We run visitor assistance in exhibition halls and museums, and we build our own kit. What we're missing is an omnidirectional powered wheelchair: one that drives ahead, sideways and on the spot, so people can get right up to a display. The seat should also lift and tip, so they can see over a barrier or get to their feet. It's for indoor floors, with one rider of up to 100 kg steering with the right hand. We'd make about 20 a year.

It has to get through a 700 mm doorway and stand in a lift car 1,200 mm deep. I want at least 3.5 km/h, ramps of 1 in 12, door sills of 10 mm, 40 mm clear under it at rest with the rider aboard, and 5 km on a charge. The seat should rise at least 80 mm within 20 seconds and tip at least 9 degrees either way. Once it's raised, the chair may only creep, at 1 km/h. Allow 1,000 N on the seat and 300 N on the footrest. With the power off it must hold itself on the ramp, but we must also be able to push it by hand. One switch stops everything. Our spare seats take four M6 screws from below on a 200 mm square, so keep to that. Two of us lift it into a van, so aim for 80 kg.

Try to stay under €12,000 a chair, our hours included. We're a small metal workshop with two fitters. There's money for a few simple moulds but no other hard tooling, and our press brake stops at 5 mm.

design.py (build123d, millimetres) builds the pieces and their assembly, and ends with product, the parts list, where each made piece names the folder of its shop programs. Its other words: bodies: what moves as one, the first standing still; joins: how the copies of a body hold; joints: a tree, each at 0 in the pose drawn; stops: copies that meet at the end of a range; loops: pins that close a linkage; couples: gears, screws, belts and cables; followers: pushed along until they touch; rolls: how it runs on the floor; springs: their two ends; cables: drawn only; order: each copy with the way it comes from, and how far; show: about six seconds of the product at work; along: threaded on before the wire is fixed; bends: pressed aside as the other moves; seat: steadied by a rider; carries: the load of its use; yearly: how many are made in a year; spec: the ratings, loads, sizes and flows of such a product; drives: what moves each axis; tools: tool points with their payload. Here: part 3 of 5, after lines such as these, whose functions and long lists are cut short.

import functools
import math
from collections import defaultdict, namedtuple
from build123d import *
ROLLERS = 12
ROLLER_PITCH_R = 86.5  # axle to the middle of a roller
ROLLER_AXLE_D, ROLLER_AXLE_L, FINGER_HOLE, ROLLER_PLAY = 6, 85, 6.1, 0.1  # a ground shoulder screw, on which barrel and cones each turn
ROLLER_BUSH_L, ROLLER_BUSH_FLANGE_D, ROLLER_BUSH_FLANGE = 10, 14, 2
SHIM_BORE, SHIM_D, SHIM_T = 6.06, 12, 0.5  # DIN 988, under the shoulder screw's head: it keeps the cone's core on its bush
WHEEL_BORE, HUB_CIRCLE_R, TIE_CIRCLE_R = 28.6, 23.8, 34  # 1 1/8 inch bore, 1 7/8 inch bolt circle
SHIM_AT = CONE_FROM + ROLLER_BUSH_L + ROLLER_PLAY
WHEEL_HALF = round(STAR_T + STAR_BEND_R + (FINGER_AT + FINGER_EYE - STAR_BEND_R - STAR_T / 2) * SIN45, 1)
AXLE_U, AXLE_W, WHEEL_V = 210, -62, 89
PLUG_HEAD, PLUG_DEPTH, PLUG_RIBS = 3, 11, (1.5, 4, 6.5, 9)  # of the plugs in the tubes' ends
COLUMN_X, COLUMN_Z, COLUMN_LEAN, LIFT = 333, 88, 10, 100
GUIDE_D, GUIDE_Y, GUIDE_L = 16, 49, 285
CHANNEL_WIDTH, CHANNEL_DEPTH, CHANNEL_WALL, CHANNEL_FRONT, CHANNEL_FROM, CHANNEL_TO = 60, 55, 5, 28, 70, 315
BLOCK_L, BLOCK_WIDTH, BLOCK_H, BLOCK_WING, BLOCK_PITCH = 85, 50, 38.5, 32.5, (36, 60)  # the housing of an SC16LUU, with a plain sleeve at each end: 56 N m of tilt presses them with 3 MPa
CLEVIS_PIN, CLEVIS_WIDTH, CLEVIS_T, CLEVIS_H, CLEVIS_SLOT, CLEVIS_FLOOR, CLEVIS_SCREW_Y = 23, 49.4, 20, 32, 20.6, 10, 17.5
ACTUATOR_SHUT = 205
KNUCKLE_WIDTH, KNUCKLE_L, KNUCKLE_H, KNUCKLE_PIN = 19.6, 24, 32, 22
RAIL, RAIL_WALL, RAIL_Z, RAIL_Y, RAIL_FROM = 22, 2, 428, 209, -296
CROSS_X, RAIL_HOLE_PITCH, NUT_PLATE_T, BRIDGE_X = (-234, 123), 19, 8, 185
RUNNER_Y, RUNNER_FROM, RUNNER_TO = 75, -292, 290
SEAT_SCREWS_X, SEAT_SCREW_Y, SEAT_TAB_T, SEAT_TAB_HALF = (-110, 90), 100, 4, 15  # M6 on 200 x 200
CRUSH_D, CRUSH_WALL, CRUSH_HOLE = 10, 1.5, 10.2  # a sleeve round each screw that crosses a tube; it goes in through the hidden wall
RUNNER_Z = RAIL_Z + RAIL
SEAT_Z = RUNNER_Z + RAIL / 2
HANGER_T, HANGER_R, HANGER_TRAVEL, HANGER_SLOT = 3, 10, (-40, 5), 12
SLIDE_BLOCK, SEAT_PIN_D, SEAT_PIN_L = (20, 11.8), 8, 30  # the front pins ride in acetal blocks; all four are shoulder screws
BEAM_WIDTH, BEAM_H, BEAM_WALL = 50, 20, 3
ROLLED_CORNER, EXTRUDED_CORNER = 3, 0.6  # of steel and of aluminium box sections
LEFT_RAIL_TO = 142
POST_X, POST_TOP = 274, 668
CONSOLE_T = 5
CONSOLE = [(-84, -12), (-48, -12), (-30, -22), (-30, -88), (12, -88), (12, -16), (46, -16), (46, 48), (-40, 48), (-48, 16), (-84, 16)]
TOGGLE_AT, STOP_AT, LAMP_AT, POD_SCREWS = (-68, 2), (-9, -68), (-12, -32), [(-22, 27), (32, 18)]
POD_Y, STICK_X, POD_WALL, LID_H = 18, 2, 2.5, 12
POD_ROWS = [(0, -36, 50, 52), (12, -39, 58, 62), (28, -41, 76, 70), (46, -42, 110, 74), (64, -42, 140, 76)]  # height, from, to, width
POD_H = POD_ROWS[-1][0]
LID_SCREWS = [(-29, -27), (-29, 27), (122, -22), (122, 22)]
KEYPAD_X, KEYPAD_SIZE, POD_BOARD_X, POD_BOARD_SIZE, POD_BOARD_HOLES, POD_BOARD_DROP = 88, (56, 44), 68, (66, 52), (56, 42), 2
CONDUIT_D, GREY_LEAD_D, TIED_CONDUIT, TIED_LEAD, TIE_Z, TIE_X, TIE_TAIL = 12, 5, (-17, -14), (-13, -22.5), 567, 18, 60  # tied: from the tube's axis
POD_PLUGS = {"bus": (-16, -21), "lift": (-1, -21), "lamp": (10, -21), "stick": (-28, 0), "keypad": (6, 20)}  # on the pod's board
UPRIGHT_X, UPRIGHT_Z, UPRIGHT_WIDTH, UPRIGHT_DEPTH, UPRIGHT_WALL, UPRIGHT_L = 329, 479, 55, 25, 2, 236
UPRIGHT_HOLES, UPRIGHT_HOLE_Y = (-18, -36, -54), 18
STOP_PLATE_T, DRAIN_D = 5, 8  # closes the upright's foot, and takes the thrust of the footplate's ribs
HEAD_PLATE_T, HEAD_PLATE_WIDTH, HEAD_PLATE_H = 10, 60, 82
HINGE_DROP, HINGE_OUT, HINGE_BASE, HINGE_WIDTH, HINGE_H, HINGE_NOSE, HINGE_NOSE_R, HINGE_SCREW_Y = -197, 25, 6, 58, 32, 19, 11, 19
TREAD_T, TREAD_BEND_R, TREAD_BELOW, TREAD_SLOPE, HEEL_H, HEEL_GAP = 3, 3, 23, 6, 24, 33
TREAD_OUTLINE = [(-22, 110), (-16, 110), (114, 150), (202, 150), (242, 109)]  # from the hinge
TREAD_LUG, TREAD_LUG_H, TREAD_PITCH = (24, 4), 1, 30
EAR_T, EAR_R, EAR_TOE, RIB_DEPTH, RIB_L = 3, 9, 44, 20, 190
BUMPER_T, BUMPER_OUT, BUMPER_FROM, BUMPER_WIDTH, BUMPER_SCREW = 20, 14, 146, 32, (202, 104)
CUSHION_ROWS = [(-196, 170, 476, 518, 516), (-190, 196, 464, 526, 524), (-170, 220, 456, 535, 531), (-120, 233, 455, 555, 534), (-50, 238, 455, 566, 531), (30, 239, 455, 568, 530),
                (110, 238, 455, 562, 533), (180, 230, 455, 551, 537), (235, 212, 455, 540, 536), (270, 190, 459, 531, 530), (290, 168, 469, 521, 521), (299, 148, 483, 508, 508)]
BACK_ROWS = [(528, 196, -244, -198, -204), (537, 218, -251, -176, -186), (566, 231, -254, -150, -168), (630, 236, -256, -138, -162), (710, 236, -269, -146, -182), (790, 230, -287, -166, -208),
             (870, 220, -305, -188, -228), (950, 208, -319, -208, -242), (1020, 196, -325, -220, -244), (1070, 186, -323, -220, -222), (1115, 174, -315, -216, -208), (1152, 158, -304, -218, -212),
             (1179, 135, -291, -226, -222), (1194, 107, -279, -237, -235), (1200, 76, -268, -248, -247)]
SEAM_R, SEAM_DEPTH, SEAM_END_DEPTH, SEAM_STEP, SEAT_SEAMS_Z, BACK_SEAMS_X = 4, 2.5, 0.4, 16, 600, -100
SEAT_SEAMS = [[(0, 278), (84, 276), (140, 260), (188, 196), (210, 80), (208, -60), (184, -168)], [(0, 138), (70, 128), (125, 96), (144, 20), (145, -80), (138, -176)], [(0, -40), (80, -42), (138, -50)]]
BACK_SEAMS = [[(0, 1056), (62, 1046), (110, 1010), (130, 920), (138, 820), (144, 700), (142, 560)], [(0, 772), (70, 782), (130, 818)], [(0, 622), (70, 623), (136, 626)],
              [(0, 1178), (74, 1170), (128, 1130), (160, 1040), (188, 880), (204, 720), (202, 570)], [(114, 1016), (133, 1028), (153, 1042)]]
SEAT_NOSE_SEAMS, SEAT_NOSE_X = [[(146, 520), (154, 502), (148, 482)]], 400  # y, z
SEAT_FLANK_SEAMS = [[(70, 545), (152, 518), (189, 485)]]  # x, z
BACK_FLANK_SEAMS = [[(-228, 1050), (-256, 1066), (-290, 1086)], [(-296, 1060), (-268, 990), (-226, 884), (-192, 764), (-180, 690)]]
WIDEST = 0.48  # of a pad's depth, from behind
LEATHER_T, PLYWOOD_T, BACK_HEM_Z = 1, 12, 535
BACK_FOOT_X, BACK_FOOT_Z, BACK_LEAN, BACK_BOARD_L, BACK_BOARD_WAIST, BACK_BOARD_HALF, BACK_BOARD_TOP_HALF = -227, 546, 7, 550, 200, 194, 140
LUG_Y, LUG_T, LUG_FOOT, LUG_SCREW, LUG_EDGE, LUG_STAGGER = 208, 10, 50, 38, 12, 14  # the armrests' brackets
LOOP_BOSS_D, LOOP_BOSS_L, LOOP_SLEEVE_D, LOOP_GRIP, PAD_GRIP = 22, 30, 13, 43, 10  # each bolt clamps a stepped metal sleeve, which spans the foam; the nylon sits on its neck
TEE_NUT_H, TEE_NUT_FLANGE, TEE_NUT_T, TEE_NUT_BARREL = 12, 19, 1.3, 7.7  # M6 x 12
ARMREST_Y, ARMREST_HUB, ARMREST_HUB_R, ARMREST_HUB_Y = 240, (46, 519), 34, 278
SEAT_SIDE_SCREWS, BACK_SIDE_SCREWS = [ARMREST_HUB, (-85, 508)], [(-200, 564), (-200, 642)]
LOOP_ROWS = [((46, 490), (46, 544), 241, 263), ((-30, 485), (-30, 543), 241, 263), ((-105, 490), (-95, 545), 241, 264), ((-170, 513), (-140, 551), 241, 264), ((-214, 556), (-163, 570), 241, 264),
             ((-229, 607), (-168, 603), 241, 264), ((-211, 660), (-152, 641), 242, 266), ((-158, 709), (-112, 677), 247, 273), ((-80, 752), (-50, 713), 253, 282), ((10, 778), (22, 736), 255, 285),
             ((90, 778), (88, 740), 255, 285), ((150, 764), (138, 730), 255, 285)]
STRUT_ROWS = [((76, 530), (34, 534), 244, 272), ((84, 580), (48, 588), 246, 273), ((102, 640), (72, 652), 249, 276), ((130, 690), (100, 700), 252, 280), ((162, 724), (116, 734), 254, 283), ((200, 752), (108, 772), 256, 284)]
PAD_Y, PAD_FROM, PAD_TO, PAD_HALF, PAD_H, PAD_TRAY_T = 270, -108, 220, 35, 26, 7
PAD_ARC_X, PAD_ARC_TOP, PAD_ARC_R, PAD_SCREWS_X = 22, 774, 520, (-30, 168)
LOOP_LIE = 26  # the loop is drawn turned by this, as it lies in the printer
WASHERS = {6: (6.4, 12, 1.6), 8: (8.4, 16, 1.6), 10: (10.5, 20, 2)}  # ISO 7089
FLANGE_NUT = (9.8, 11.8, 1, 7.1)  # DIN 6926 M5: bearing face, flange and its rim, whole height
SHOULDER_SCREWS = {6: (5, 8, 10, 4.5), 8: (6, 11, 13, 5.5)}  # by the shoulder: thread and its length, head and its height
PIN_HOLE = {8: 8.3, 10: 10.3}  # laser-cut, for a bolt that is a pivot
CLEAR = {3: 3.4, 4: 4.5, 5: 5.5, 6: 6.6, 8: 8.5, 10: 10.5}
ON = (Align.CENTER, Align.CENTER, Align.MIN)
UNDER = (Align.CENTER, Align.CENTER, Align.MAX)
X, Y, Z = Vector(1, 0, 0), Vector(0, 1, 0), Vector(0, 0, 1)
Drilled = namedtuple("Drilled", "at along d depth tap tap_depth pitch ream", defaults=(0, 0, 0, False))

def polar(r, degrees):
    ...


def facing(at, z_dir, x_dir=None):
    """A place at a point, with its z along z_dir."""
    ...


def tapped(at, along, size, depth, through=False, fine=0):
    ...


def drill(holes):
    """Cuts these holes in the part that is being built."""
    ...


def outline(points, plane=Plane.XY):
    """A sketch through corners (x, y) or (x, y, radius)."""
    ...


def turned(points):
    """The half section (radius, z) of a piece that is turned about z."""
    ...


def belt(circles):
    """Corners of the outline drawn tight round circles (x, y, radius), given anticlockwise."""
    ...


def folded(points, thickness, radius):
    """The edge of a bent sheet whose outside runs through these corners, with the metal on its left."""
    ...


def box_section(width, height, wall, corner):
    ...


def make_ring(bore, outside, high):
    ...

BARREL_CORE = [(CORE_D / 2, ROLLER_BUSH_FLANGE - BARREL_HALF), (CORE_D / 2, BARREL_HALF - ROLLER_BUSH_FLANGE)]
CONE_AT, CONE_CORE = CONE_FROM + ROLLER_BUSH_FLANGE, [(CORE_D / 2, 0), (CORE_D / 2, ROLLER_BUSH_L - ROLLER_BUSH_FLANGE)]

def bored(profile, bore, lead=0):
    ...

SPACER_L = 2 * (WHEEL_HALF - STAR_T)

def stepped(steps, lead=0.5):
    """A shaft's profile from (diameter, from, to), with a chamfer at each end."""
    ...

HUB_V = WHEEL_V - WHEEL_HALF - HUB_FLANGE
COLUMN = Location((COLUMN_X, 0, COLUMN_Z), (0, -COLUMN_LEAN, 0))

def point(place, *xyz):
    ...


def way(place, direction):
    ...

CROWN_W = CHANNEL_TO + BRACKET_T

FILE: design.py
CLEVIS_PIN_HOLE = Drilled((0, -CLEVIS_WIDTH / 2, CLEVIS_PIN), Y, 6.2, CLEVIS_WIDTH)
CLEVIS_HOLES = [tapped((0, side * CLEVIS_SCREW_Y, 0), Z, 6, 12.5) for side in (-1, 1)]


def make_clevis():
    with BuildPart() as clevis:
        Box(CLEVIS_T, CLEVIS_WIDTH, CLEVIS_H, align=ON)
        with Locations((0, 0, CLEVIS_FLOOR)):
            Box(CLEVIS_T, CLEVIS_SLOT, CLEVIS_H, align=ON, mode=Mode.SUBTRACT)
        drill([CLEVIS_PIN_HOLE, *CLEVIS_HOLES])
    return clevis.part


def make_slide_bush_block():
    """The seat lies on z = 0, the shaft along y."""
    centre = GUIDE_Y - CHANNEL_WIDTH / 2
    half = [(BLOCK_WIDTH / 2, 0), (BLOCK_WIDTH / 2, BLOCK_WING), (12.6, BLOCK_WING), (9.8, BLOCK_H)]
    with BuildPart() as block:
        extrude(outline(half + [(-x, z) for x, z in half[::-1]], Plane.XZ), BLOCK_L / 2, both=True)
        for side in (-1, 1):
            drill([Drilled((0, side * BLOCK_L / 2, centre), -side * Y, 22, 2), Drilled((0, side * BLOCK_L / 2, centre), -side * Y, GUIDE_D + 0.06, BLOCK_L / 2)])
            with Locations(facing((0, side * BLOCK_L / 2, BLOCK_WING / 2), side * Y)), GridLocations(BLOCK_WIDTH - 12, BLOCK_WING - 12, 2, 2):  # the screws of the wiper's cap
                Cone(2.6, 1.8, 1.6, align=ON)
        with GridLocations(*BLOCK_PITCH, 2, 2):
            Cylinder(2.15, BLOCK_H, align=ON, mode=Mode.SUBTRACT)
    return block.part


def make_actuator_housing():
    """The lower pin lies at the origin, the motor at -x."""
    with BuildPart() as housing:
        with BuildSketch(Plane.XY.offset(14)):
            with Locations((-19, 0)):
                SlotCenterToCenter(38, 44)
        extrude(amount=30)
        fillet(housing.edges().group_by(Axis.Z)[0] + housing.edges().group_by(Axis.Z)[-1], 2.5)
        with BuildSketch(Plane.XY.offset(32)):  # the gearbox's joint
            with Locations((-19, 0)):
                SlotCenterToCenter(38, 45)
                SlotCenterToCenter(38, 43, mode=Mode.SUBTRACT)
        extrude(amount=0.6, mode=Mode.SUBTRACT)
        Box(20, 20, 16, align=ON)
        with Locations(facing((0, 0, 0), Y)):
            Cylinder(10, 20)
            Cylinder(3.2, 20, mode=Mode.SUBTRACT)
        revolve(turned([(0, 44), (16.5, 44), (16.5, 174), (18, 174), (18, 188), (0, 188)]), Axis.Z)
        drill([Drilled((0, 0, 42), Z, 20.3, ACTUATOR_SHUT)])
    return housing.part


def make_actuator_motor():
    with BuildPart() as motor:
        with Locations((-38, 0, 44)):
            Cylinder(17, 58, align=ON)
        fillet(motor.edges().group_by(Axis.Z)[-1], 3)
    return motor.part


def make_actuator_rod():
    with BuildPart() as rod:
        revolve(turned([(0, 44), (10, 44), (10, ACTUATOR_SHUT + 8), (8, ACTUATOR_SHUT + 10), (0, ACTUATOR_SHUT + 10)]), Axis.Z)
        drill([Drilled((0, -10, ACTUATOR_SHUT), Y, 6.4, 20)])
    return rod.part


# ================================================================ Seat frame and joystick post; tubes lie along z
SEAT_PIN = point(COLUMN, 0, 0, CROWN_W + KNUCKLE_PIN)
CROSS_HALF = RAIL_Y - RAIL / 2 - NUT_PLATE_T
RAIL_TO = POST_X - RAIL / 2
UPRIGHT = Location((UPRIGHT_X, 0, UPRIGHT_Z), (0, -COLUMN_LEAN, 0))
BEAM_Z, BEAM_FROM = RAIL_Z + RAIL / 2 + BEAM_H / 2, CROSS_X[1] - RAIL / 2
BEAM_TO = UPRIGHT_X - HEAD_PLATE_T / math.cos(math.radians(COLUMN_LEAN)) + (UPRIGHT_Z - BEAM_Z) * math.tan(math.radians(COLUMN_LEAN))
CROSS_VENT = Drilled((0, -RAIL / 2, 0), Y, 4, RAIL_WALL)
POST_SPAN = (RAIL_Z - RAIL / 2, POST_TOP)


def square_tube(low, high, holes=(), corner=ROLLED_CORNER):
    with BuildPart() as piece:
        extrude(Plane.XY.offset(low) * box_section(RAIL, RAIL, RAIL_WALL, corner), high - low)
        drill(holes)
    return piece.part


def rail_holes(side):
    return [Drilled((-side * RAIL / 2, 0, x - k * RAIL_HOLE_PITCH), side * X, d, depth) for d, depth in ((CLEAR[6], RAIL), (CRUSH_HOLE, RAIL_WALL)) for x in CROSS_X for k in range(3)]


def crush_sleeve(length):
    return make_ring(CRUSH_D - 2 * CRUSH_WALL, CRUSH_D, length)


def make_rail_sleeve():
    return crush_sleeve(RAIL - RAIL_WALL)


def box_plug(width, height, wall):
    """The tube ends on z = 0; the ribs are drawn as it has bent them."""
    with BuildPart() as plug:
        for inset, radius, low, high in [(0, ROLLED_CORNER, 0, PLUG_HEAD), (wall + 1.2, 0.5, -PLUG_DEPTH, 0), *[(wall, 1, -z - 0.9, -z) for z in PLUG_RIBS]]:
            with BuildSketch(Plane.XY.offset(low)):
                RectangleRounded(width - 2 * inset, height - 2 * inset, radius)
            extrude(amount=high - low)
        fillet(plug.faces().sort_by(Axis.Z)[-1].edges(), 1.2)
        Box(width - 2 * wall - 4.8, height - 2 * wall - 4.8, PLUG_DEPTH, align=UNDER, mode=Mode.SUBTRACT)
    return plug.part


def make_square_plug():
    return box_plug(RAIL, RAIL, RAIL_WALL)


def make_beam_plug():
    return box_plug(BEAM_WIDTH, BEAM_H, BEAM_WALL)


def make_runner():
    return square_tube(RUNNER_FROM, RUNNER_TO)


def make_seat_tab():
    """The screw lies at the origin, the runner at -x."""
    root = RUNNER_Y + RAIL / 2 - SEAT_SCREW_Y
    with BuildPart() as tab:
        extrude(outline([(root, -SEAT_TAB_HALF), (11, -SEAT_TAB_HALF, 8), (11, SEAT_TAB_HALF, 8), (root, SEAT_TAB_HALF)]), SEAT_TAB_T)
        drill([Drilled((0, 0, 0), Z, CLEAR[6], SEAT_TAB_T)])
    return tab.part


def make_cross_tube():
    return square_tube(-CROSS_HALF, CROSS_HALF, [CROSS_VENT])


def make_bridge_tube():
    return square_tube(-RUNNER_Y - RAIL / 2, RUNNER_Y + RAIL / 2)


def make_right_rail():
    return square_tube(RAIL_FROM, RAIL_TO, rail_holes(-1), EXTRUDED_CORNER)


def make_left_rail():
    return square_tube(RAIL_FROM, LEFT_RAIL_TO, rail_holes(1), EXTRUDED_CORNER)


def make_joystick_post():
    return square_tube(*POST_SPAN, corner=EXTRUDED_CORNER)


def make_footrest_beam():
    with BuildPart() as beam:
        extrude(Plane.XY.offset(BEAM_FROM) * box_section(BEAM_WIDTH, BEAM_H, BEAM_WALL, ROLLED_CORNER), BEAM_TO - BEAM_FROM + BEAM_H)
        split(bisect_by=Plane((0, 0, BEAM_TO), z_dir=(0, *polar(1, 90 - COLUMN_LEAN))), keep=Keep.BOTTOM)
    return beam.part


NUT_PLATE_HOLE = tapped((0, 0, 0), Z, 6, NUT_PLATE_T, through=True)


def make_nut_plate():
    with BuildPart() as plate:
        Box(RAIL, RAIL, NUT_PLATE_T, align=ON)
        drill([NUT_PLATE_HOLE])
    return plate.part


def hanger(back, front):
    """The pin lies at the origin; the lower edge runs so far behind and before it."""
    top = RUNNER_Z + RAIL / 2 - 6 - SEAT_PIN.Z
    return outline([(back - 2, top), (back, -HANGER_R, 6), (front, -HANGER_R, 6), (front + 2, top)])


def make_rear_hanger():
    with BuildPart() as plate:
        extrude(hanger(-HANGER_R - 1, HANGER_R + 1), HANGER_T)
        drill([Drilled((0, 0, 0), Z, PIN_HOLE[SEAT_PIN_D], HANGER_T)])
    return plate.part


def make_front_hanger():
    back, front = HANGER_TRAVEL[0] - SLIDE_BLOCK[0] / 2, HANGER_TRAVEL[1] + SLIDE_BLOCK[0] / 2
    with BuildPart() as plate:
        with BuildSketch():
            add(hanger(back - 5, front + 5))
            with Locations(((back + front) / 2, 0)):
                RectangleRounded(front - back, HANGER_SLOT, 1.5, mode=Mode.SUBTRACT)
        extrude(amount=HANGER_T)
    return plate.part


def make_slide_block():
    with BuildPart() as block:
        with BuildSketch():
            RectangleRounded(*SLIDE_BLOCK, 2)
            Circle(SEAT_PIN_D / 2 + 0.05, mode=Mode.SUBTRACT)
        extrude(amount=HANGER_T)
    return block.part


HEAD_PLATE_HOLES = [tapped((side * UPRIGHT_HOLE_Y, UPRIGHT_HOLES[0], 0), Z, 6, HEAD_PLATE_T, through=True) for side in (-1, 1)]


def make_head_plate():
    with BuildPart() as plate:
        with BuildSketch():
            with Locations((0, 2 - HEAD_PLATE_H / 2)):
                RectangleRounded(HEAD_PLATE_WIDTH, HEAD_PLATE_H, 3)
        extrude(amount=HEAD_PLATE_T)
        drill(HEAD_PLATE_HOLES)
    return plate.part


POD_CABLE_AT, POD_CABLE_D, POD_LEADS_AT, POD_LEADS_D, POD_COLLAR_D = (-22, 6), 13, (-2, 28), 10, 13


def make_console_plate():
    with BuildPart() as plate:
        with BuildSketch():
            add(outline([(x, y, 3) for x, y in CONSOLE]))
            for points, d in (([TOGGLE_AT], 6.2), ([STOP_AT], 16.2), ([LAMP_AT], 8.2), (POD_SCREWS, CLEAR[4]), ([POD_CABLE_AT], POD_CABLE_D), ([POD_LEADS_AT], POD_COLLAR_D + 0.5)):
                with Locations(*points):
                    Circle(d / 2, mode=Mode.SUBTRACT)
        extrude(amount=CONSOLE_T)
    return plate.part


# ================================================================ Joystick pod, from the post's axis and the console plate's top
def pod_section(z, low, high, width, inset=0):
    with BuildSketch() as section:
        with Locations(((low + high) / 2, 0)):
            RectangleRounded(high - low - 2 * inset, width - 2 * inset, 0.3 * width - inset)
    return Plane.XY.offset(z) * section.face()


POD_FLOOR = 6
POD_NUTS = [(x, y - POD_Y) for x, y in POD_SCREWS]


def make_pod_shell():
    outside = [pod_section(*row) for row in POD_ROWS]
    inside = [pod_section(z, low, high - 2 * POD_WALL * (z > 20), width, POD_WALL) for z, low, high, width in POD_ROWS]
    with BuildPart() as posts:  # the lid's screws go into these
        with Locations(*[(x, y, POD_H) for x, y in LID_SCREWS]):
            Cylinder(5, POD_H, align=UNDER)
    with BuildPart() as room:
        loft(inside)
        split(bisect_by=Plane.XY.offset(POD_FLOOR))
        add(posts.part, mode=Mode.SUBTRACT)
    with BuildPart() as shell:
        loft(outside)
        add(room.part, mode=Mode.SUBTRACT)
        with Locations((POD_LEADS_AT[0], POD_LEADS_AT[1] - POD_Y)):  # a collar lines the plate's hole, so that the leads don't chafe
            Cylinder(POD_COLLAR_D / 2, CONSOLE_T + 1, align=UNDER)
        drill([Drilled((x, y, 0), Z, CLEAR[4], POD_FLOOR) for x, y in POD_NUTS] + [Drilled((x, y, POD_H), -Z, 2.3, 7.5) for x, y in LID_SCREWS])
        drill([Drilled((x, y - POD_Y, POD_FLOOR + 4), -Z, d, POD_FLOOR + CONSOLE_T + 5) for (x, y), d in ((POD_CABLE_AT, POD_CABLE_D), (POD_LEADS_AT, POD_LEADS_D))])
    return shell.part


STICK_FLANGE, STICK_SCREWS = 44, [(STICK_X + i * 17, j * 17) for i in (-1, 1) for j in (-1, 1)]
POD_BOARD_POSTS = [(POD_BOARD_X + i * POD_BOARD_HOLES[0] / 2, j * POD_BOARD_HOLES[1] / 2) for i in (-1, 1) for j in (-1, 1)]
LID_ROOF, KEYPAD_TAIL_AT = LID_H - 3, (POD_BOARD_X + POD_PLUGS["keypad"][0], -14)


def make_pod_lid():
    with BuildPart() as lid:
        extrude(pod_section(0, *POD_ROWS[-1][1:]), LID_H)
        fillet(lid.faces().sort_by(Axis.Z)[-1].edges(), 6)
        extrude(pod_section(0, *POD_ROWS[-1][1:], inset=4), LID_ROOF, mode=Mode.SUBTRACT)
        with Locations(*[(x, y, 0) for x, y in LID_SCREWS]):
            Cylinder(5, LID_ROOF, align=ON)
        with Locations(*[(x, y, LID_ROOF) for x, y in POD_BOARD_POSTS]):
            Cylinder(3.5, LID_ROOF - POD_BOARD_DROP, align=UNDER)
        with Locations(*[(x, y, LID_ROOF) for x, y in STICK_SCREWS]):
            Cylinder(3.5, 5, align=UNDER)
        with Locations(*[(x, y, LID_H) for x, y in LID_SCREWS]):
            CounterBoreHole(1.6, 3.1, LID_H - 3)
        drill([Drilled((x, y, POD_BOARD_DROP), Z, 2.3, 8.6) for x, y in POD_BOARD_POSTS] + [Drilled((x, y, LID_ROOF - 5), Z, 2.3, 7.2) for x, y in STICK_SCREWS])
        drill([Drilled((STICK_X, 0, LID_ROOF), Z, 34, 3)])
        with Locations((*KEYPAD_TAIL_AT, LID_H)):  # the keypad's bare tail, 13 wide, passes here to its flat-cable socket
            Box(16, 2.5, 3, align=UNDER, mode=Mode.SUBTRACT)
    return lid.part


def make_keypad():
    with BuildPart() as keypad:
        with BuildSketch():
            RectangleRounded(*KEYPAD_SIZE, 12)
        extrude(amount=0.8)
        with Locations((-16, -10), (-16, 10), (-2, -10), (-2, 10), (10, 0)):
            Cylinder(5, 2, align=ON)
        with PolarLocations(22, 5, start_angle=-36, angular_range=90):  # battery gauge
            Box(3, 5, 1.4, align=ON)
    return keypad.part


STICK_TILT, STICK_PIVOT = 15, 2


def make_stick_base():
    """z = 0 is the lid's underside."""
    top = LID_ROOF - 5
    with BuildPart() as base:
        with BuildSketch(Plane.XY.offset(top)):
            RectangleRounded(STICK_FLANGE, STICK_FLANGE, 5)
            with Locations(*[(x - STICK_X, y) for x, y in STICK_SCREWS]):
                Circle(1.6, mode=Mode.SUBTRACT)
        extrude(amount=-3)
        revolve(turned([(0, -28), (17, -28), (17, top), (16.5, top), (16.5, LID_H), (0, LID_H)]), Axis.Z)
        with Locations((0, 0, STICK_PIVOT)):
            Sphere(8.05, mode=Mode.SUBTRACT)
            Cone(4.2, 4.2 + 12 * math.tan(math.radians(STICK_TILT)), 12, align=ON, mode=Mode.SUBTRACT)
    return base.part


def make_stick():
    with BuildPart() as stick:
        with Locations((0, 0, STICK_PIVOT)):
            Sphere(8)
            Cylinder(4, 50, align=ON)
        revolve(turned([(0, 44), (9, 44), (7, 54, 20), (8.5, 76, 7), (0, 76)]), Axis.Z)
    return stick.part


def make_stick_boot():
    folds = [(16.5, LID_H), (21, LID_H + 3), (16, LID_H + 7), (22, LID_H + 11), (16, LID_H + 15), (23, LID_H + 20), (20, LID_H + 26), (9, LID_H + 32)]
    with BuildPart() as boot:
        revolve(turned([folds[0], *[(r, z, 1.2) for r, z in folds[1:-1]], folds[-1], *[(r - 1.6, z) for r, z in folds[::-1]]]), Axis.Z)
    return boot.part


TOGGLE_PIVOT, TOGGLE_TILT, TOGGLE_DEPTH = 7, 12, 13.7


def make_toggle_case():
    with BuildPart() as case:
        Box(13.2, 12.2, 9.7, align=UNDER)
        with Locations((0, 0, -9.7)), GridLocations(4.7, 4.8, 3, 2):
            Box(0.8, 2, TOGGLE_DEPTH - 9.7, align=UNDER)
        Cylinder(3, 9, align=ON)
        with Locations((0, 0, TOGGLE_PIVOT)):
            Sphere(2.05, mode=Mode.SUBTRACT)
            Cone(1.2, 1.9, 2.2, align=ON, mode=Mode.SUBTRACT)
    return case.part


def make_toggle_lever():
    with BuildPart() as lever:
        with Locations((0, 0, TOGGLE_PIVOT)):
            Sphere(2)
        revolve(turned([(0, TOGGLE_PIVOT), (1, TOGGLE_PIVOT), (1.6, 24, 1.2), (0, 24)]), Axis.Z)
    return lever.part


STOP_DEPTH, STOP_TRAVEL = 30, 4


def make_stop_case():
    """The console plate's top lies on z = 0."""
    with BuildPart() as case:
        revolve(turned([(0, -STOP_DEPTH), (7.8, -STOP_DEPTH), (7.8, -12), (8, -12), (8, 0), (14, 0), (14, 8), (5.05, 8), (5.05, 4), (6.55, 4), (6.55, -6), (0, -6)]), Axis.Z)
    return case.part


def make_stop_button():
    """Drawn struck; turned free, it rises until its foot meets the case."""
    with BuildPart() as button:
        revolve(turned([(0, -5), (6.5, -5), (6.5, -0.1), (5, -0.1), (5, 10), (20, 10, 1.5), (20, 22, 8), (0, 22)]), Axis.Z)
    return button.part


def make_lamp():
    with BuildPart() as lamp:
        revolve(turned([(0, -16), (4, -16), (4, 0), (6, 0), (6, 1.5), (4, 3.5, 2), (0, 3.5)]), Axis.Z)
    return lamp.part

def make_cable_tie():
    """Round a square tube, the conduit and the grey lead."""
    corner = RAIL / 2 - EXTRUDED_CORNER
    bundle = [*[(i * corner, j * corner, EXTRUDED_CORNER) for i, j in ((1, -1), (1, 1), (-1, 1))], (*TIED_CONDUIT, CONDUIT_D / 2), (*TIED_LEAD, GREY_LEAD_D / 2)]
    with BuildPart() as tie:
        extrude(belt([(x, y, r + 1.2) for x, y, r in bundle]), 2.4, both=True)
        with Locations((0, RAIL / 2, 0)):
            Box(7, 5, 7, align=(Align.CENTER, Align.MIN, Align.CENTER))
        with Locations((0, RAIL / 2 + 3, 0)):
            Box(TIE_TAIL, 1.2, 4.8, align=(Align.MAX, Align.CENTER, Align.CENTER))
        extrude(belt(bundle), 4, both=True, mode=Mode.SUBTRACT)
    return tie.part


# ================================================================ Footrest
UPRIGHT_SCREWS = [(UPRIGHT_HOLE_Y, w) for w in UPRIGHT_HOLES] + [(HINGE_SCREW_Y, HINGE_DROP)]
UPRIGHT_DRILLED = [Drilled((0, side * y, w), X, d, depth) for d, depth in ((CLEAR[6], UPRIGHT_DEPTH), (CRUSH_HOLE, UPRIGHT_WALL)) for side in (-1, 1) for y, w in UPRIGHT_SCREWS]


def make_upright():
    with BuildPart() as upright:
        extrude(Pos(UPRIGHT_DEPTH / 2, 0) * box_section(UPRIGHT_DEPTH, UPRIGHT_WIDTH, UPRIGHT_WALL, ROLLED_CORNER), UPRIGHT_L, dir=-Z)
        drill(UPRIGHT_DRILLED)
    return upright.part


def make_upright_sleeve():
    return crush_sleeve(UPRIGHT_DEPTH - UPRIGHT_WALL)


def make_stop_plate():
    with BuildPart() as plate:
        with BuildSketch():
            RectangleRounded(UPRIGHT_DEPTH, UPRIGHT_WIDTH, ROLLED_CORNER)
            Circle(DRAIN_D / 2, mode=Mode.SUBTRACT)
        extrude(amount=STOP_PLATE_T)
    return plate.part


HINGE_SIDE = [(0, -HINGE_H / 2), (HINGE_BASE, -HINGE_H / 2), (HINGE_OUT + HINGE_NOSE_R, -HINGE_NOSE_R + 1, 8), (HINGE_OUT + HINGE_NOSE_R, HINGE_NOSE_R - 1, 8), (HINGE_BASE, HINGE_H / 2), (0, HINGE_H / 2)]
HINGE_PIN_HOLE = Drilled((HINGE_OUT, -HINGE_NOSE / 2, 0), Y, 6.1, HINGE_NOSE, ream=True)
HINGE_HOLES = [Drilled((HINGE_BASE, side * HINGE_SCREW_Y, 0), -X, CLEAR[6], HINGE_BASE) for side in (-1, 1)]


def make_hinge_block():
    with BuildPart() as block:
        Box(HINGE_BASE, HINGE_WIDTH, HINGE_H, align=(Align.MIN, Align.CENTER, Align.CENTER))
        extrude(outline(HINGE_SIDE, Plane.XZ), HINGE_NOSE / 2, both=True)
        drill([HINGE_PIN_HOLE, *HINGE_HOLES])
    return block.part


HEEL_X, TOE_X = TREAD_OUTLINE[0][0], TREAD_OUTLINE[-1][0]
TREAD_FLAT = [(x, -y) for x, y in TREAD_OUTLINE[1:]] + TREAD_OUTLINE[:0:-1]
HEEL_SECTION = [(HEEL_X, HEEL_H), (HEEL_X, 0), (HEEL_X + 20, 0)]


def tread_lugs():
    """(x, y, angle) of each raised lug of the tread pattern."""
    lugs, (_, (heel_x, heel_y), (side_x, side_y), (corner_x, _), _) = [], TREAD_OUTLINE
    for i in range(9):
        for j in range(-4, 5):
            x, y = 8 + i * TREAD_PITCH, j * TREAD_PITCH
            edge = min(heel_y + (x - heel_x) * (side_y - heel_y) / (side_x - heel_x), side_y, side_y + corner_x - x)
            if abs(y) < edge - 18 and x < TOE_X - 14 and not (x < EAR_TOE + 16 and abs(y) < 20) and math.dist((x, abs(y)), BUMPER_SCREW) > 22:
                lugs.append((x, y, 45 if (i + j) % 2 else -45))
    return lugs


def make_footplate():
    """The underside lies on z = 0, the hinge above x = 0."""
    with BuildPart() as lug:
        with BuildSketch():
            Rectangle(*[size + 2 * TREAD_LUG_H for size in TREAD_LUG])
        with BuildSketch(Plane.XY.offset(TREAD_LUG_H)):
            Rectangle(*TREAD_LUG)
        loft()
    with BuildPart() as heels:
        extrude(Plane.XZ * folded(HEEL_SECTION, TREAD_T, TREAD_BEND_R), TREAD_OUTLINE[0][1], both=True)
        split(bisect_by=Plane.YZ.offset(TREAD_OUTLINE[1][0]), keep=Keep.BOTTOM)
        Box(100, 2 * HEEL_GAP, 100, mode=Mode.SUBTRACT)
    with BuildPart() as plate:
        extrude(outline(TREAD_FLAT), TREAD_T)
        add(heels.part)
        for z, mode in ((TREAD_T, Mode.ADD), (0, Mode.SUBTRACT)):
            with Locations(*[Location((x, y, z), (0, 0, angle)) for x, y, angle in tread_lugs()]):
                add(lug.part, mode=mode)
        drill([Drilled((BUMPER_SCREW[0], side * BUMPER_SCREW[1], 0), Z, CLEAR[6], TREAD_T) for side in (-1, 1)])
    return plate.part


def make_hinge_ear():
    """The pin lies at the origin."""
    back = TREAD_OUTLINE[1][0] + 2
    with BuildPart() as ear:
        with BuildSketch():
            with BuildLine():
                Polyline(polar(EAR_R, 168), (back, -TREAD_BELOW), (EAR_TOE, -TREAD_BELOW), (EAR_TOE, 2 - TREAD_BELOW), polar(EAR_R, 55))
                ThreePointArc(polar(EAR_R, 55), (0, EAR_R), polar(EAR_R, 168))
            make_face()
            Circle(6.2 / 2, mode=Mode.SUBTRACT)
        extrude(amount=EAR_T)
    return ear.part


def make_footplate_rib():
    """Its heel stops against the upright's stop plate."""
    top, lean = -TREAD_BELOW - TREAD_T, math.radians(COLUMN_LEAN - TREAD_SLOPE)
    heel = lambda z: (-HINGE_OUT / math.cos(lean) - z * math.tan(lean), z)
    with BuildPart() as rib:
        extrude(outline([heel(top), heel(top - RIB_DEPTH), (EAR_TOE, top - RIB_DEPTH), (RIB_L, top - 4), (RIB_L, top)]), EAR_T)
    return rib.part


def make_bumper():
    side, corner, toe = TREAD_OUTLINE[-2][1] + BUMPER_OUT, TREAD_OUTLINE[-2][0] + 4, TOE_X + BUMPER_OUT
    half = [(BUMPER_FROM, side - BUMPER_WIDTH, 6), (BUMPER_FROM, side - 4, 6), (corner, side, 24), (toe, TREAD_OUTLINE[-1][1] + 4, 24)]
    inner = [(toe - BUMPER_WIDTH - 8, BUMPER_SCREW[1] - 18, 12), (BUMPER_SCREW[0] - 12, BUMPER_SCREW[1] - 12, 8), (BUMPER_SCREW[0] - 22, side - BUMPER_WIDTH, 8)]
    with BuildPart() as bumper:
        extrude(outline(half + [(x, -y, r) for x, y, r in half[::-1] + inner[::-1]] + inner), -BUMPER_T)
        fillet(bumper.faces().sort_by(Axis.Z)[0].edges() + bumper.faces().sort_by(Axis.Z)[-1].edges(), 3.5)
        drill([Drilled((BUMPER_SCREW[0], s * BUMPER_SCREW[1], 0), -Z, CLEAR[6], BUMPER_T) for s in (-1, 1)])
    return bumper.part


# ================================================================ Seat, where it lies in the chair
def pillow(half, rear, bolster, middle):
    """Points round a padded section, (across, depth): flat behind, a bolster each side of the middle panel."""
    deep = bolster - rear
    dip = min(middle, bolster) - 0.25 * max(bolster - middle, 0)
    side = [(0.45, rear), (0.72, rear), (0.88, rear + 0.05 * deep), (0.975, rear + 0.22 * deep), (1, rear + WIDEST * deep), (0.975, rear + 0.75 * deep), (0.9, rear + 0.95 * deep),
            (0.8, bolster), (0.7, (2 * bolster + dip) / 3), (0.61, dip + 0.4 * max(middle - bolster, 0)), (0.48, (middle + dip) / 2 + 0.2 * max(middle - bolster, 0)), (0.25, middle)]
    return [(0, rear)] + [(f * half, d) for f, d in side] + [(0, middle)] + [(-f * half, d) for f, d in side[::-1]]


def padded(sections):
    return Solid.make_loft([Wire([Edge.make_spline([Vector(p) for p in points], periodic=True, parameters=list(range(len(points) + 1)))]) for points in sections])


def inset(sections, along, amount):
    """The same sections, this far under the pad's surface; the two ends stay flat."""
    rows, moved = [[Vector(p) for p in points] for points in sections], []
    for i, row in enumerate(rows):
        before, after, middle = rows[max(i - 1, 0)], rows[min(i + 1, len(rows) - 1)], sum(row, Vector()) / len(row)
        ways = [(row[(j + 1) % len(row)] - row[j - 1]).cross(after[j] - before[j]).normalized() for j in range(len(row))]
        ways = [way * math.copysign(1, ways[0].dot(middle - row[0])) for way in ways]
        if i in (0, len(rows) - 1):
            inward = along * (-1 if i else 1)
            ways = [(way + inward) / (1 + way.dot(inward)) for way in ways]
        moved.append([p + way * amount for p, way in zip(row, ways)])
    return moved


def seams_on(plane, seams):
    """Each line, and the way from it to the pad. A seam lies on both halves; one that begins in the middle runs across."""
    halves = [([(-a, b) for a, b in points[::-1] if a], points) for points in seams]
    return [(plane * Edge.make_spline(line), -plane.z_dir) for left, right in halves for line in ([left, right] if right[0][0] else [left + right])]


def flank_seams(seams):
    return [(Edge.make_spline([(x, side * ARMREST_HUB_Y, z) for x, z in points]), -side * Y) for points in seams for side in (-1, 1)]


def grooves(outside, seams, under=0, size=1):
    """What the seams sink into a pad's face."""
    sunk = []
    for line, toward in seams:
        count = round(line.length / SEAM_STEP)
        spots = [outside.find_intersection_points(Axis(line @ (k / count), toward))[0] for k in range(count + 1)]
        rings = []
        for k, (at, out) in enumerate(spots):
            across = out.cross(spots[min(k + 1, count)][0] - spots[max(k - 1, 0)][0]).normalized()
            middle = at + out * size * (SEAM_R - (SEAM_DEPTH if 0 < k < count else SEAM_END_DEPTH))
            rings.append([middle + out * a + across * b for a, b in (polar(size * SEAM_R + under, angle) for angle in range(0, 360, 45))])
        sunk.append(padded(rings))
    return sunk


def stitched(sections, along, seams, under):
    """A pad with its seams; "under" takes the cover's thickness off."""
    return padded(inset(sections, along, under)) - grooves(padded(sections), seams, under)


@functools.cache
def seat_pad(under):
    seams = seams_on(Plane((0, 0, SEAT_SEAMS_Z), x_dir=-Y, z_dir=Z), SEAT_SEAMS) + seams_on(Plane.YZ.offset(SEAT_NOSE_X), SEAT_NOSE_SEAMS) + flank_seams(SEAT_FLANK_SEAMS)
    return stitched([[(x, y, z) for y, z in pillow(half, *rest)] for x, half, *rest in CUSHION_ROWS], X, seams, under)


@functools.cache
def back_pad(under):
    seams = seams_on(Plane.YZ.offset(BACK_SEAMS_X), BACK_SEAMS) + flank_seams(BACK_FLANK_SEAMS)
    return stitched([[(x, y, z) for y, x in pillow(half, *rest)] for z, half, *rest in BACK_ROWS], Z, seams, under)


# A board's frame lies on the face that carries the foam; a bracket stands on it at each side, its origin under the middle of its outer face.
SEAT_FACE = Pos(0, 0, SEAT_Z + PLYWOOD_T)
BACK_FACE = Pos(BACK_FOOT_X, 0, BACK_FOOT_Z) * Rot(0, 90 - BACK_LEAN, 0) * Rot(0, 0, 180)
Bracket = namedtuple("Bracket", "face screws middle half high holes feet")


def bracket_for(face, screws):
    """The first screw takes an outer hole and the second an inner one, so that one bracket serves both sides."""
    (a, _, high_a), (b, _, high_b) = (point(face.inverse(), x, 0, z) for x, z in screws)
    outer = (abs(a - b) + LUG_STAGGER) / 2
    holes = [(side * x, z) for x, z in ((outer, high_a), (outer - LUG_STAGGER, high_b)) for side in (-1, 1)]
    return Bracket(face, screws, a + math.copysign(outer, b - a), outer + LUG_EDGE, round(max(high_a, high_b) + LUG_EDGE, -1), holes, [side * (outer - LUG_STAGGER) for side in (-1, 1)])


SEAT_BRACKET, BACK_BRACKET = bracket_for(SEAT_FACE, SEAT_SIDE_SCREWS), bracket_for(BACK_FACE, BACK_SIDE_SCREWS)
SEAT_NUTS = [(x, side * SEAT_SCREW_Y) for x in SEAT_SCREWS_X for side in (-1, 1)]


def bracket_places(bracket):
    return [bracket.face * Pos(bracket.middle, side * LUG_Y, 0) * Rot(0, 0, 90 - 90 * side) for side in (-1, 1)]


def bracket_screws(bracket):
    return [(bracket.middle + x, side * (LUG_Y - LUG_SCREW)) for x in bracket.feet for side in (-1, 1)]


def bracket_holes(bracket):
    return [Drilled((x, -LUG_SCREW, 0), Z, CLEAR[6], LUG_T) for x in bracket.feet] + [tapped((x, 0, z), -Y, 8, LUG_T, through=True) for x, z in bracket.holes]


def make_bracket(bracket):
    angle = [(-LUG_FOOT, 0), (0, 0), (0, bracket.high), (-LUG_T, bracket.high), (-LUG_T, LUG_T), (-LUG_FOOT, LUG_T)]
    with BuildPart() as lug:
        extrude(outline(angle, Plane.YZ), bracket.half, both=True)
        drill(bracket_holes(bracket))
    return lug.part


def make_seat_bracket():
    return make_bracket(SEAT_BRACKET)


def make_back_bracket():
    return make_bracket(BACK_BRACKET)


def boss_holes(bracket, from_z=0):
    return [Drilled(Vector(x, side * ARMREST_Y, z - from_z), -side * Y, LOOP_BOSS_D + 1, ARMREST_Y - LUG_Y + 1) for x, z in bracket.screws for side in (-1, 1)]


def bracket_room(bracket):
    """What the foam leaves free for both brackets."""
    top = bracket.high + 1
    section = outline([(-LUG_FOOT - 1, -40), (1, -40), (1, top), (-LUG_T - 4, top), (-LUG_T - 4, LUG_T + 5), (-LUG_FOOT - 1, LUG_T + 5)], Plane.YZ)
    with BuildPart(mode=Mode.PRIVATE) as room:
        extrude(section, bracket.half + 20, both=True)
        extrude(outline([(-bracket.half - 15, -40), (bracket.half + 15, -40), (bracket.half + 1, top), (-bracket.half - 1, top)], Plane.XZ), 2 * LUG_FOOT, both=True, mode=Mode.INTERSECT)
    return [place * room.part for place in bracket_places(bracket)]


SEAT_BOARD_HOLES = [Drilled((x, y, 0), Z, TEE_NUT_BARREL, PLYWOOD_T) for x, y in SEAT_NUTS + bracket_screws(SEAT_BRACKET)]
BACK_BOARD_HOLES = [Drilled((x, y, 0), Z, TEE_NUT_BARREL, PLYWOOD_T) for x, y in bracket_screws(BACK_BRACKET)]


def above(pad, z):
    return pad.split(Plane.XY.offset(z))


def make_seat_board():
    with BuildPart() as board:
        extrude(Pos(0, 0, -SEAT_Z) * above(seat_pad(LEATHER_T), SEAT_Z).faces().sort_by(Axis.Z)[0], PLYWOOD_T, Z)
        drill(SEAT_BOARD_HOLES)
    return board.part


def back_outline(more=0, longer=0):
    edge = [(-longer, BACK_BOARD_HALF + more, 10), (BACK_BOARD_WAIST, BACK_BOARD_HALF + more, 200), (BACK_BOARD_L + more, BACK_BOARD_TOP_HALF + more, 60)]
    return outline(edge + [(x, -y, r) for x, y, r in edge[::-1]])


def make_back_board():
    with BuildPart() as board:
        extrude(back_outline(), PLYWOOD_T)
        drill(BACK_BOARD_HOLES)
    return board.part


def make_seat_foam():
    with BuildPart() as foam:
        add(above(seat_pad(LEATHER_T), SEAT_Z + PLYWOOD_T))
        add(bracket_room(SEAT_BRACKET), mode=Mode.SUBTRACT)
        drill([Drilled((x, y, SEAT_Z + PLYWOOD_T), Z, TEE_NUT_FLANGE + 2, 4) for x, y in SEAT_NUTS] + boss_holes(SEAT_BRACKET))
    return foam.part


def make_back_foam():
    with BuildPart() as foam:
        add(above(back_pad(LEATHER_T), BACK_HEM_Z))
        extrude(BACK_FACE * back_outline(1, 20), 60, -X, mode=Mode.SUBTRACT)
        add(bracket_room(BACK_BRACKET), mode=Mode.SUBTRACT)
        drill(boss_holes(BACK_BRACKET))
    return foam.part


def make_cover(pad, hem_z, bracket):
    """The leather between the pad's two surfaces, standing on its hem."""
    (mouth, *outside), (opening, *inside) = (above(pad(under), hem_z).faces().sort_by(Axis.Z) for under in (0, LEATHER_T))
    with BuildPart() as cover:
        add(Pos(0, 0, -hem_z) * Solid(Shell([*outside, *inside, Face(mouth.outer_wire(), [opening.outer_wire()])])))
        drill(boss_holes(bracket, hem_z))
    return cover.part


def make_seat_cover():
    return make_cover(seat_pad, SEAT_Z, SEAT_BRACKET)


def make_back_cover():
    return make_cover(back_pad, BACK_HEM_Z, BACK_BRACKET)


def make_tee_nut():
    with BuildPart() as nut:  # its four prongs, which sink into the wood, are left off
        Cylinder(TEE_NUT_FLANGE / 2, TEE_NUT_T, align=ON)
        Cylinder(TEE_NUT_BARREL / 2, TEE_NUT_H - TEE_NUT_T, align=UNDER)
        Cylinder(3, 2 * TEE_NUT_H, mode=Mode.SUBTRACT)
    return nut.part


def band_section(outer, inner, near, far):
    """A rounded section across the armrest, from its outer to its inner edge."""
    a, b = Vector(outer[0], (near + far) / 2, outer[1]), Vector(inner[0], (near + far) / 2, inner[1])
    with BuildSketch() as section:
        RectangleRounded((a - b).length, far - near, 0.36 * (far - near))
    return Plane((a + b) / 2, x_dir=a - b, z_dir=(a - b).cross(Y)) * section.face()


def pad_arc(offset):
    """All that lies under the arc that the arm pad follows."""
    with BuildPart() as under:
        with Locations(facing((PAD_ARC_X, 0, PAD_ARC_TOP - PAD_ARC_R), Y)):
            Cylinder(PAD_ARC_R + offset, 800)
    return under.part


def pad_screw(x, y, below):
    """A place under the pad, with its z along the arc's radius."""
    out = Vector(x - PAD_ARC_X, 0, math.sqrt(PAD_ARC_R**2 - (x - PAD_ARC_X) ** 2)) / PAD_ARC_R
    return Vector(PAD_ARC_X, y, PAD_ARC_TOP - PAD_ARC_R) + out * (PAD_ARC_R - below), out


LOOP_IN_PRINTER = Rot(0, -LOOP_LIE, 0)


@functools.cache
def left_loop():
    hub = ARMREST_HUB_Y - ARMREST_Y
    with BuildPart() as loop:
        loft([band_section(*row) for row in LOOP_ROWS])
        loft([band_section(*row) for row in STRUT_ROWS])
        add(pad_arc(0), mode=Mode.INTERSECT)
        boss = facing((ARMREST_HUB[0], ARMREST_Y, ARMREST_HUB[1]), Y)
        revolve(boss * turned([(0, 0), (ARMREST_HUB_R + 1, 0, 3), (ARMREST_HUB_R, hub, 12), (17, hub, 6), (9, hub - 5), (0, hub - 5)]), Axis(boss.position, Y))
        for x, z in SEAT_SIDE_SCREWS + BACK_SIDE_SCREWS:
            with Locations(facing((x, LUG_Y + LOOP_BOSS_L, z), Y)):
                Cylinder(LOOP_BOSS_D / 2, LOOP_GRIP - LOOP_BOSS_L, align=ON)
            drill([Drilled((x, LUG_Y, z), Y, LOOP_SLEEVE_D + 0.3, LOOP_GRIP), Drilled((x, LUG_Y + LOOP_GRIP, z), Y, WASHERS[8][1] + 0.6, 50)])
        for x in PAD_SCREWS_X:
            at, out = pad_screw(x, PAD_Y, PAD_GRIP)
            drill([Drilled(at, out, CLEAR[5], PAD_GRIP + 1), Drilled(at, -out, 10.5, 48)])
    return loop.part


def make_armrest(side):
    with BuildPart() as armrest:
        add(LOOP_IN_PRINTER * left_loop())
        if side < 0:
            mirror(about=Plane.XZ, mode=Mode.REPLACE)
    return armrest.part


def make_left_armrest():
    return make_armrest(1)


def make_right_armrest():
    return make_armrest(-1)


ARMREST_SLEEVE = stepped([(LOOP_BOSS_D, 0, LOOP_BOSS_L), (LOOP_SLEEVE_D, LOOP_BOSS_L, LOOP_GRIP)], 0.3)


def make_armrest_sleeve():
    with BuildPart() as sleeve:
        revolve(bored(ARMREST_SLEEVE, CLEAR[8]), Axis.Z)
    return sleeve.part


def pad_plan(inset):
    with BuildSketch() as plan:
        with Locations(((PAD_FROM + PAD_TO) / 2, 0)):
            RectangleRounded(PAD_TO - PAD_FROM - 2 * inset, 2 * (PAD_HALF - inset), PAD_HALF - inset - 6)
    return Plane.XY.offset(PAD_ARC_TOP - 80) * plan.face()


def make_pad_tray():
    with BuildPart() as tray:
        extrude(pad_plan(0), 120)
        add(pad_arc(PAD_TRAY_T), mode=Mode.INTERSECT)
        add(pad_arc(0), mode=Mode.SUBTRACT)
        drill([Drilled(*pad_screw(x, 0, 1), CLEAR[5], PAD_TRAY_T + 2) for x in PAD_SCREWS_X])
    return tray.part


PAD_THREADS = [tapped(*pad_screw(x, 0, -PAD_TRAY_T + 0.1), 5, 10) for x in PAD_SCREWS_X]


def make_arm_pad():
    sections, seam = [], []
    for share, full in ((0, 0.35), (0.015, 0.6), (0.05, 0.84), (0.12, 0.97), (0.3, 1), (0.5, 1), (0.7, 1), (0.88, 0.97), (0.95, 0.84), (0.985, 0.6), (1, 0.35)):
        at, out = pad_screw(PAD_FROM + share * (PAD_TO - PAD_FROM), 0, -PAD_TRAY_T)
        ring = [(0, -0.25), (0.7, -0.22), (0.98, 0.05), (0.98, 0.5), (0.7, 0.9), (0, 1), (-0.7, 0.9), (-0.98, 0.5), (-0.98, 0.05), (-0.7, -0.22)]
        sections.append([at + Y * (a * full * (PAD_HALF + 1)) + out * (b * full * PAD_H) for a, b in ring])
        seam.append(at + out * (0.6 * full * PAD_H))
    with BuildPart() as pad:
        add(padded(sections))
        add(grooves(padded(sections), flank_seams([[(p.X, p.Z) for p in seam[1:-1]]]), size=0.4), mode=Mode.SUBTRACT)
        add(pad_arc(PAD_TRAY_T), mode=Mode.SUBTRACT)
        drill(PAD_THREADS)
    return pad.part


# ================================================================ Where each copy lies, and how it goes in
PLACES, BODIES = defaultdict(list), {"chassis": []}
JOINS, JOINTS, STOPS, LOOPS, COUPLES, FOLLOWERS, SPRINGS, DRIVES, TYRES = ([] for _ in range(9))
HERE, FLIP, SIDES, HALVES = Location(), Rot(180, 0, 0), (-1, 1), (Location(), Rot(0, 0, 180))


def xyz(vector, digits=4):
    return [round(c, digits) + 0.0 for c in Vector(vector)]


def on_edge(x, y, z, thickness):
    """The place of a plate that is drawn in side view, with its middle at y."""
    return Pos(x, y + thickness / 2, z) * Rot(90, 0, 0)


def copy_of(piece, body, place):
    PLACES[piece].append(place)
    BODIES.setdefault(body, []).append(f"{piece}-{len(PLACES[piece])}")
    return BODIES[body][-1]


def joint(name, kind, on, place, axis=Z, **more):
    """The body of this name moves about or along an axis of the place."""
    JOINTS.append({"name": name, "type": kind, "on": on, "moves": name, "at": xyz(place.position), "axis": xyz(way(place, axis), 7), **more})


class Bench:
    """What is put together in one place, step by step."""

    def __init__(self, name, body):
        self.name, self.body, self.steps = name, body, []

    def step(self, names, direction, travel, **more):
        self.steps.append({"put": names, "from": xyz(direction, 7), "travel": travel, **more} if self.steps else {"put": names})

    def reroute(self, *moves):
        """The last step's way, where it isn't straight: these moves lead out from its place."""
        self.steps[-1] = {"put": self.steps[-1]["put"], "path": [xyz(move) for move in moves]}

    def put(self, piece, *places, out=Z, travel=60, body=None, **joins):
        """Each copy comes from "out" in its own coordinates; a join is given as weld=copy or weld=[copies]."""
        names, ways = [copy_of(piece, body or self.body, place) for place in places], defaultdict(list)
        for name, place in zip(names, places):
            ways[tuple(xyz(way(place, out), 7))].append(name)
            JOINS.extend([name, other, how] for how, others in joins.items() for other in ([others] if isinstance(others, str) else others))
        for direction, together in ways.items():
            self.step(together, direction, travel)
        return names[0] if len(names) == 1 else names

    def unit(self, parts, direction, travel):
        """The parts (piece, body, place) of something that comes in one piece."""
        names = [copy_of(*part) for part in parts]
        self.step(names, direction, travel)
        return names

    def bearing(self, size, place, shaft, housing, out=Z, travel=30):
        """Pressed on to the shaft by its inner ring; its outer ring belongs to the housing's body."""
        inner, _ = self.unit([(f"Inner ring {size}", self.body, place), (f"Outer ring {size}", housing, place)], way(place, out), travel)
        JOINS.append([inner, shaft, "press"])

    def screw(self, kind, size, length, *places, grip=0, washers=(), body=None):
        """With a grip, a lock nut goes on behind it; a screw in a tapped hole takes thread locker. Washers lie under "head" or "nut"."""
        ends = [("head", f"{kind} M{size}x{length}", places, length + 2), ("nut", f"Lock nut M{size}", [place * Pos(0, 0, -grip) * FLIP for place in places], length - grip + 2)]
        for end, piece, seats, travel in ends[: 2 if grip else 1]:
            if end in washers:
                self.put(f"Washer M{size}", *seats, travel=travel, body=body)
                seats = [seat * Pos(0, 0, WASHERS[size][2]) for seat in seats]
            self.put(piece, *seats, travel=travel, body=body)

    def shoulder_screw(self, d, length, place, *behind, body=None):
        """What goes on its thread, each as (piece, thickness), is drawn against the shoulder's end, so that it pinches nothing."""
        seat, thread_l = place * Pos(0, 0, -length), SHOULDER_SCREWS[d][1]
        self.put(f"Shoulder screw {d}x{length}", seat, travel=length + thread_l + 2, body=body)
        for piece, thick in behind:
            self.put(piece, seat * FLIP, travel=thread_l + 2, body=body)
            seat *= Pos(0, 0, -thick)

    def plug(self, piece, tube_name, place, *ends):
        """Closes the ends of a tube that lies along its own z; each end is (z, -1 or 1 for the way that it faces)."""
        self.put(piece, *[place * Pos(0, 0, z) * (FLIP if faces < 0 else HERE) for z, faces in ends], travel=20, press=tube_name)

    def take(self, bench, direction, travel, **more):
        self.steps.append({"group": bench.name, "steps": bench.steps})
        self.steps.append({"put": ["@" + bench.name], "from": xyz(direction, 7), "travel": travel, **more})


def build_wheel(name, axle, hand):
    bench, middle = Bench(name, name), axle * Pos(0, 0, WHEEL_V)
    plate, inner, outer = "Star plate " + "BA"[hand < 0], middle * Pos(0, 0, -WHEEL_HALF), middle * Pos(0, 0, WHEEL_HALF)
    hub = bench.put("Wheel hub", axle * Pos(0, 0, HUB_V))
    bench.put(plate, inner)
    bench.put("Wheel spacer", middle * Pos(0, 0, -SPACER_L / 2))
    bench.put(plate, outer * FLIP, out=-Z)
    bench.screw("Cap screw", 5, 75, *[outer * Pos(*polar(HUB_CIRCLE_R, 60 * k)) for k in range(6)])
    bench.screw("Cap screw", 4, 70, *[inner * Pos(*polar(TIE_CIRCLE_R, 30 + 60 * k)) * FLIP for k in range(6)], grip=2 * WHEEL_HALF)
    tyre = []
    for k in range(ROLLERS):
        place = middle * Rot(0, 0, k * 360 / ROLLERS) * facing((ROLLER_PITCH_R, 0, 0), (0, hand, 1), X)
        for tread_piece, core, at, ends, out in (("Roller barrel", "Barrel core", place, (HERE, FLIP), X), *[("Roller cone", "Cone core", place * turn * Pos(0, 0, CONE_AT), (HERE,), Z) for turn in (HERE, FLIP)]):
            roller = f"{tread_piece.lower()} {len(PLACES[tread_piece]) + 1}"
            moulded, seat = Bench(roller, roller), Pos(0, 0, (BARREL_CORE if len(ends) > 1 else CONE_CORE)[0][1]) * FLIP
            joint(roller, "hinge", name, at)
            core_name = moulded.put(core, at)
            tyre.append(moulded.put(tread_piece, at, overmould=core_name))
            moulded.put("Roller bush", *[at * end * seat for end in ends], travel=ROLLER_BUSH_L, press=core_name)
            bench.take(moulded, way(at, out), 30)
        shim = place * FLIP * Pos(0, 0, SHIM_AT)
        bench.put("Shim ring", shim, travel=ROLLER_BUSH_L)
        bench.shoulder_screw(ROLLER_AXLE_D, ROLLER_AXLE_L, shim * Pos(0, 0, SHIM_T), ("Flange lock nut M5", FLANGE_NUT[3]))
    TYRES.append([name, *tyre])
    return bench, hub
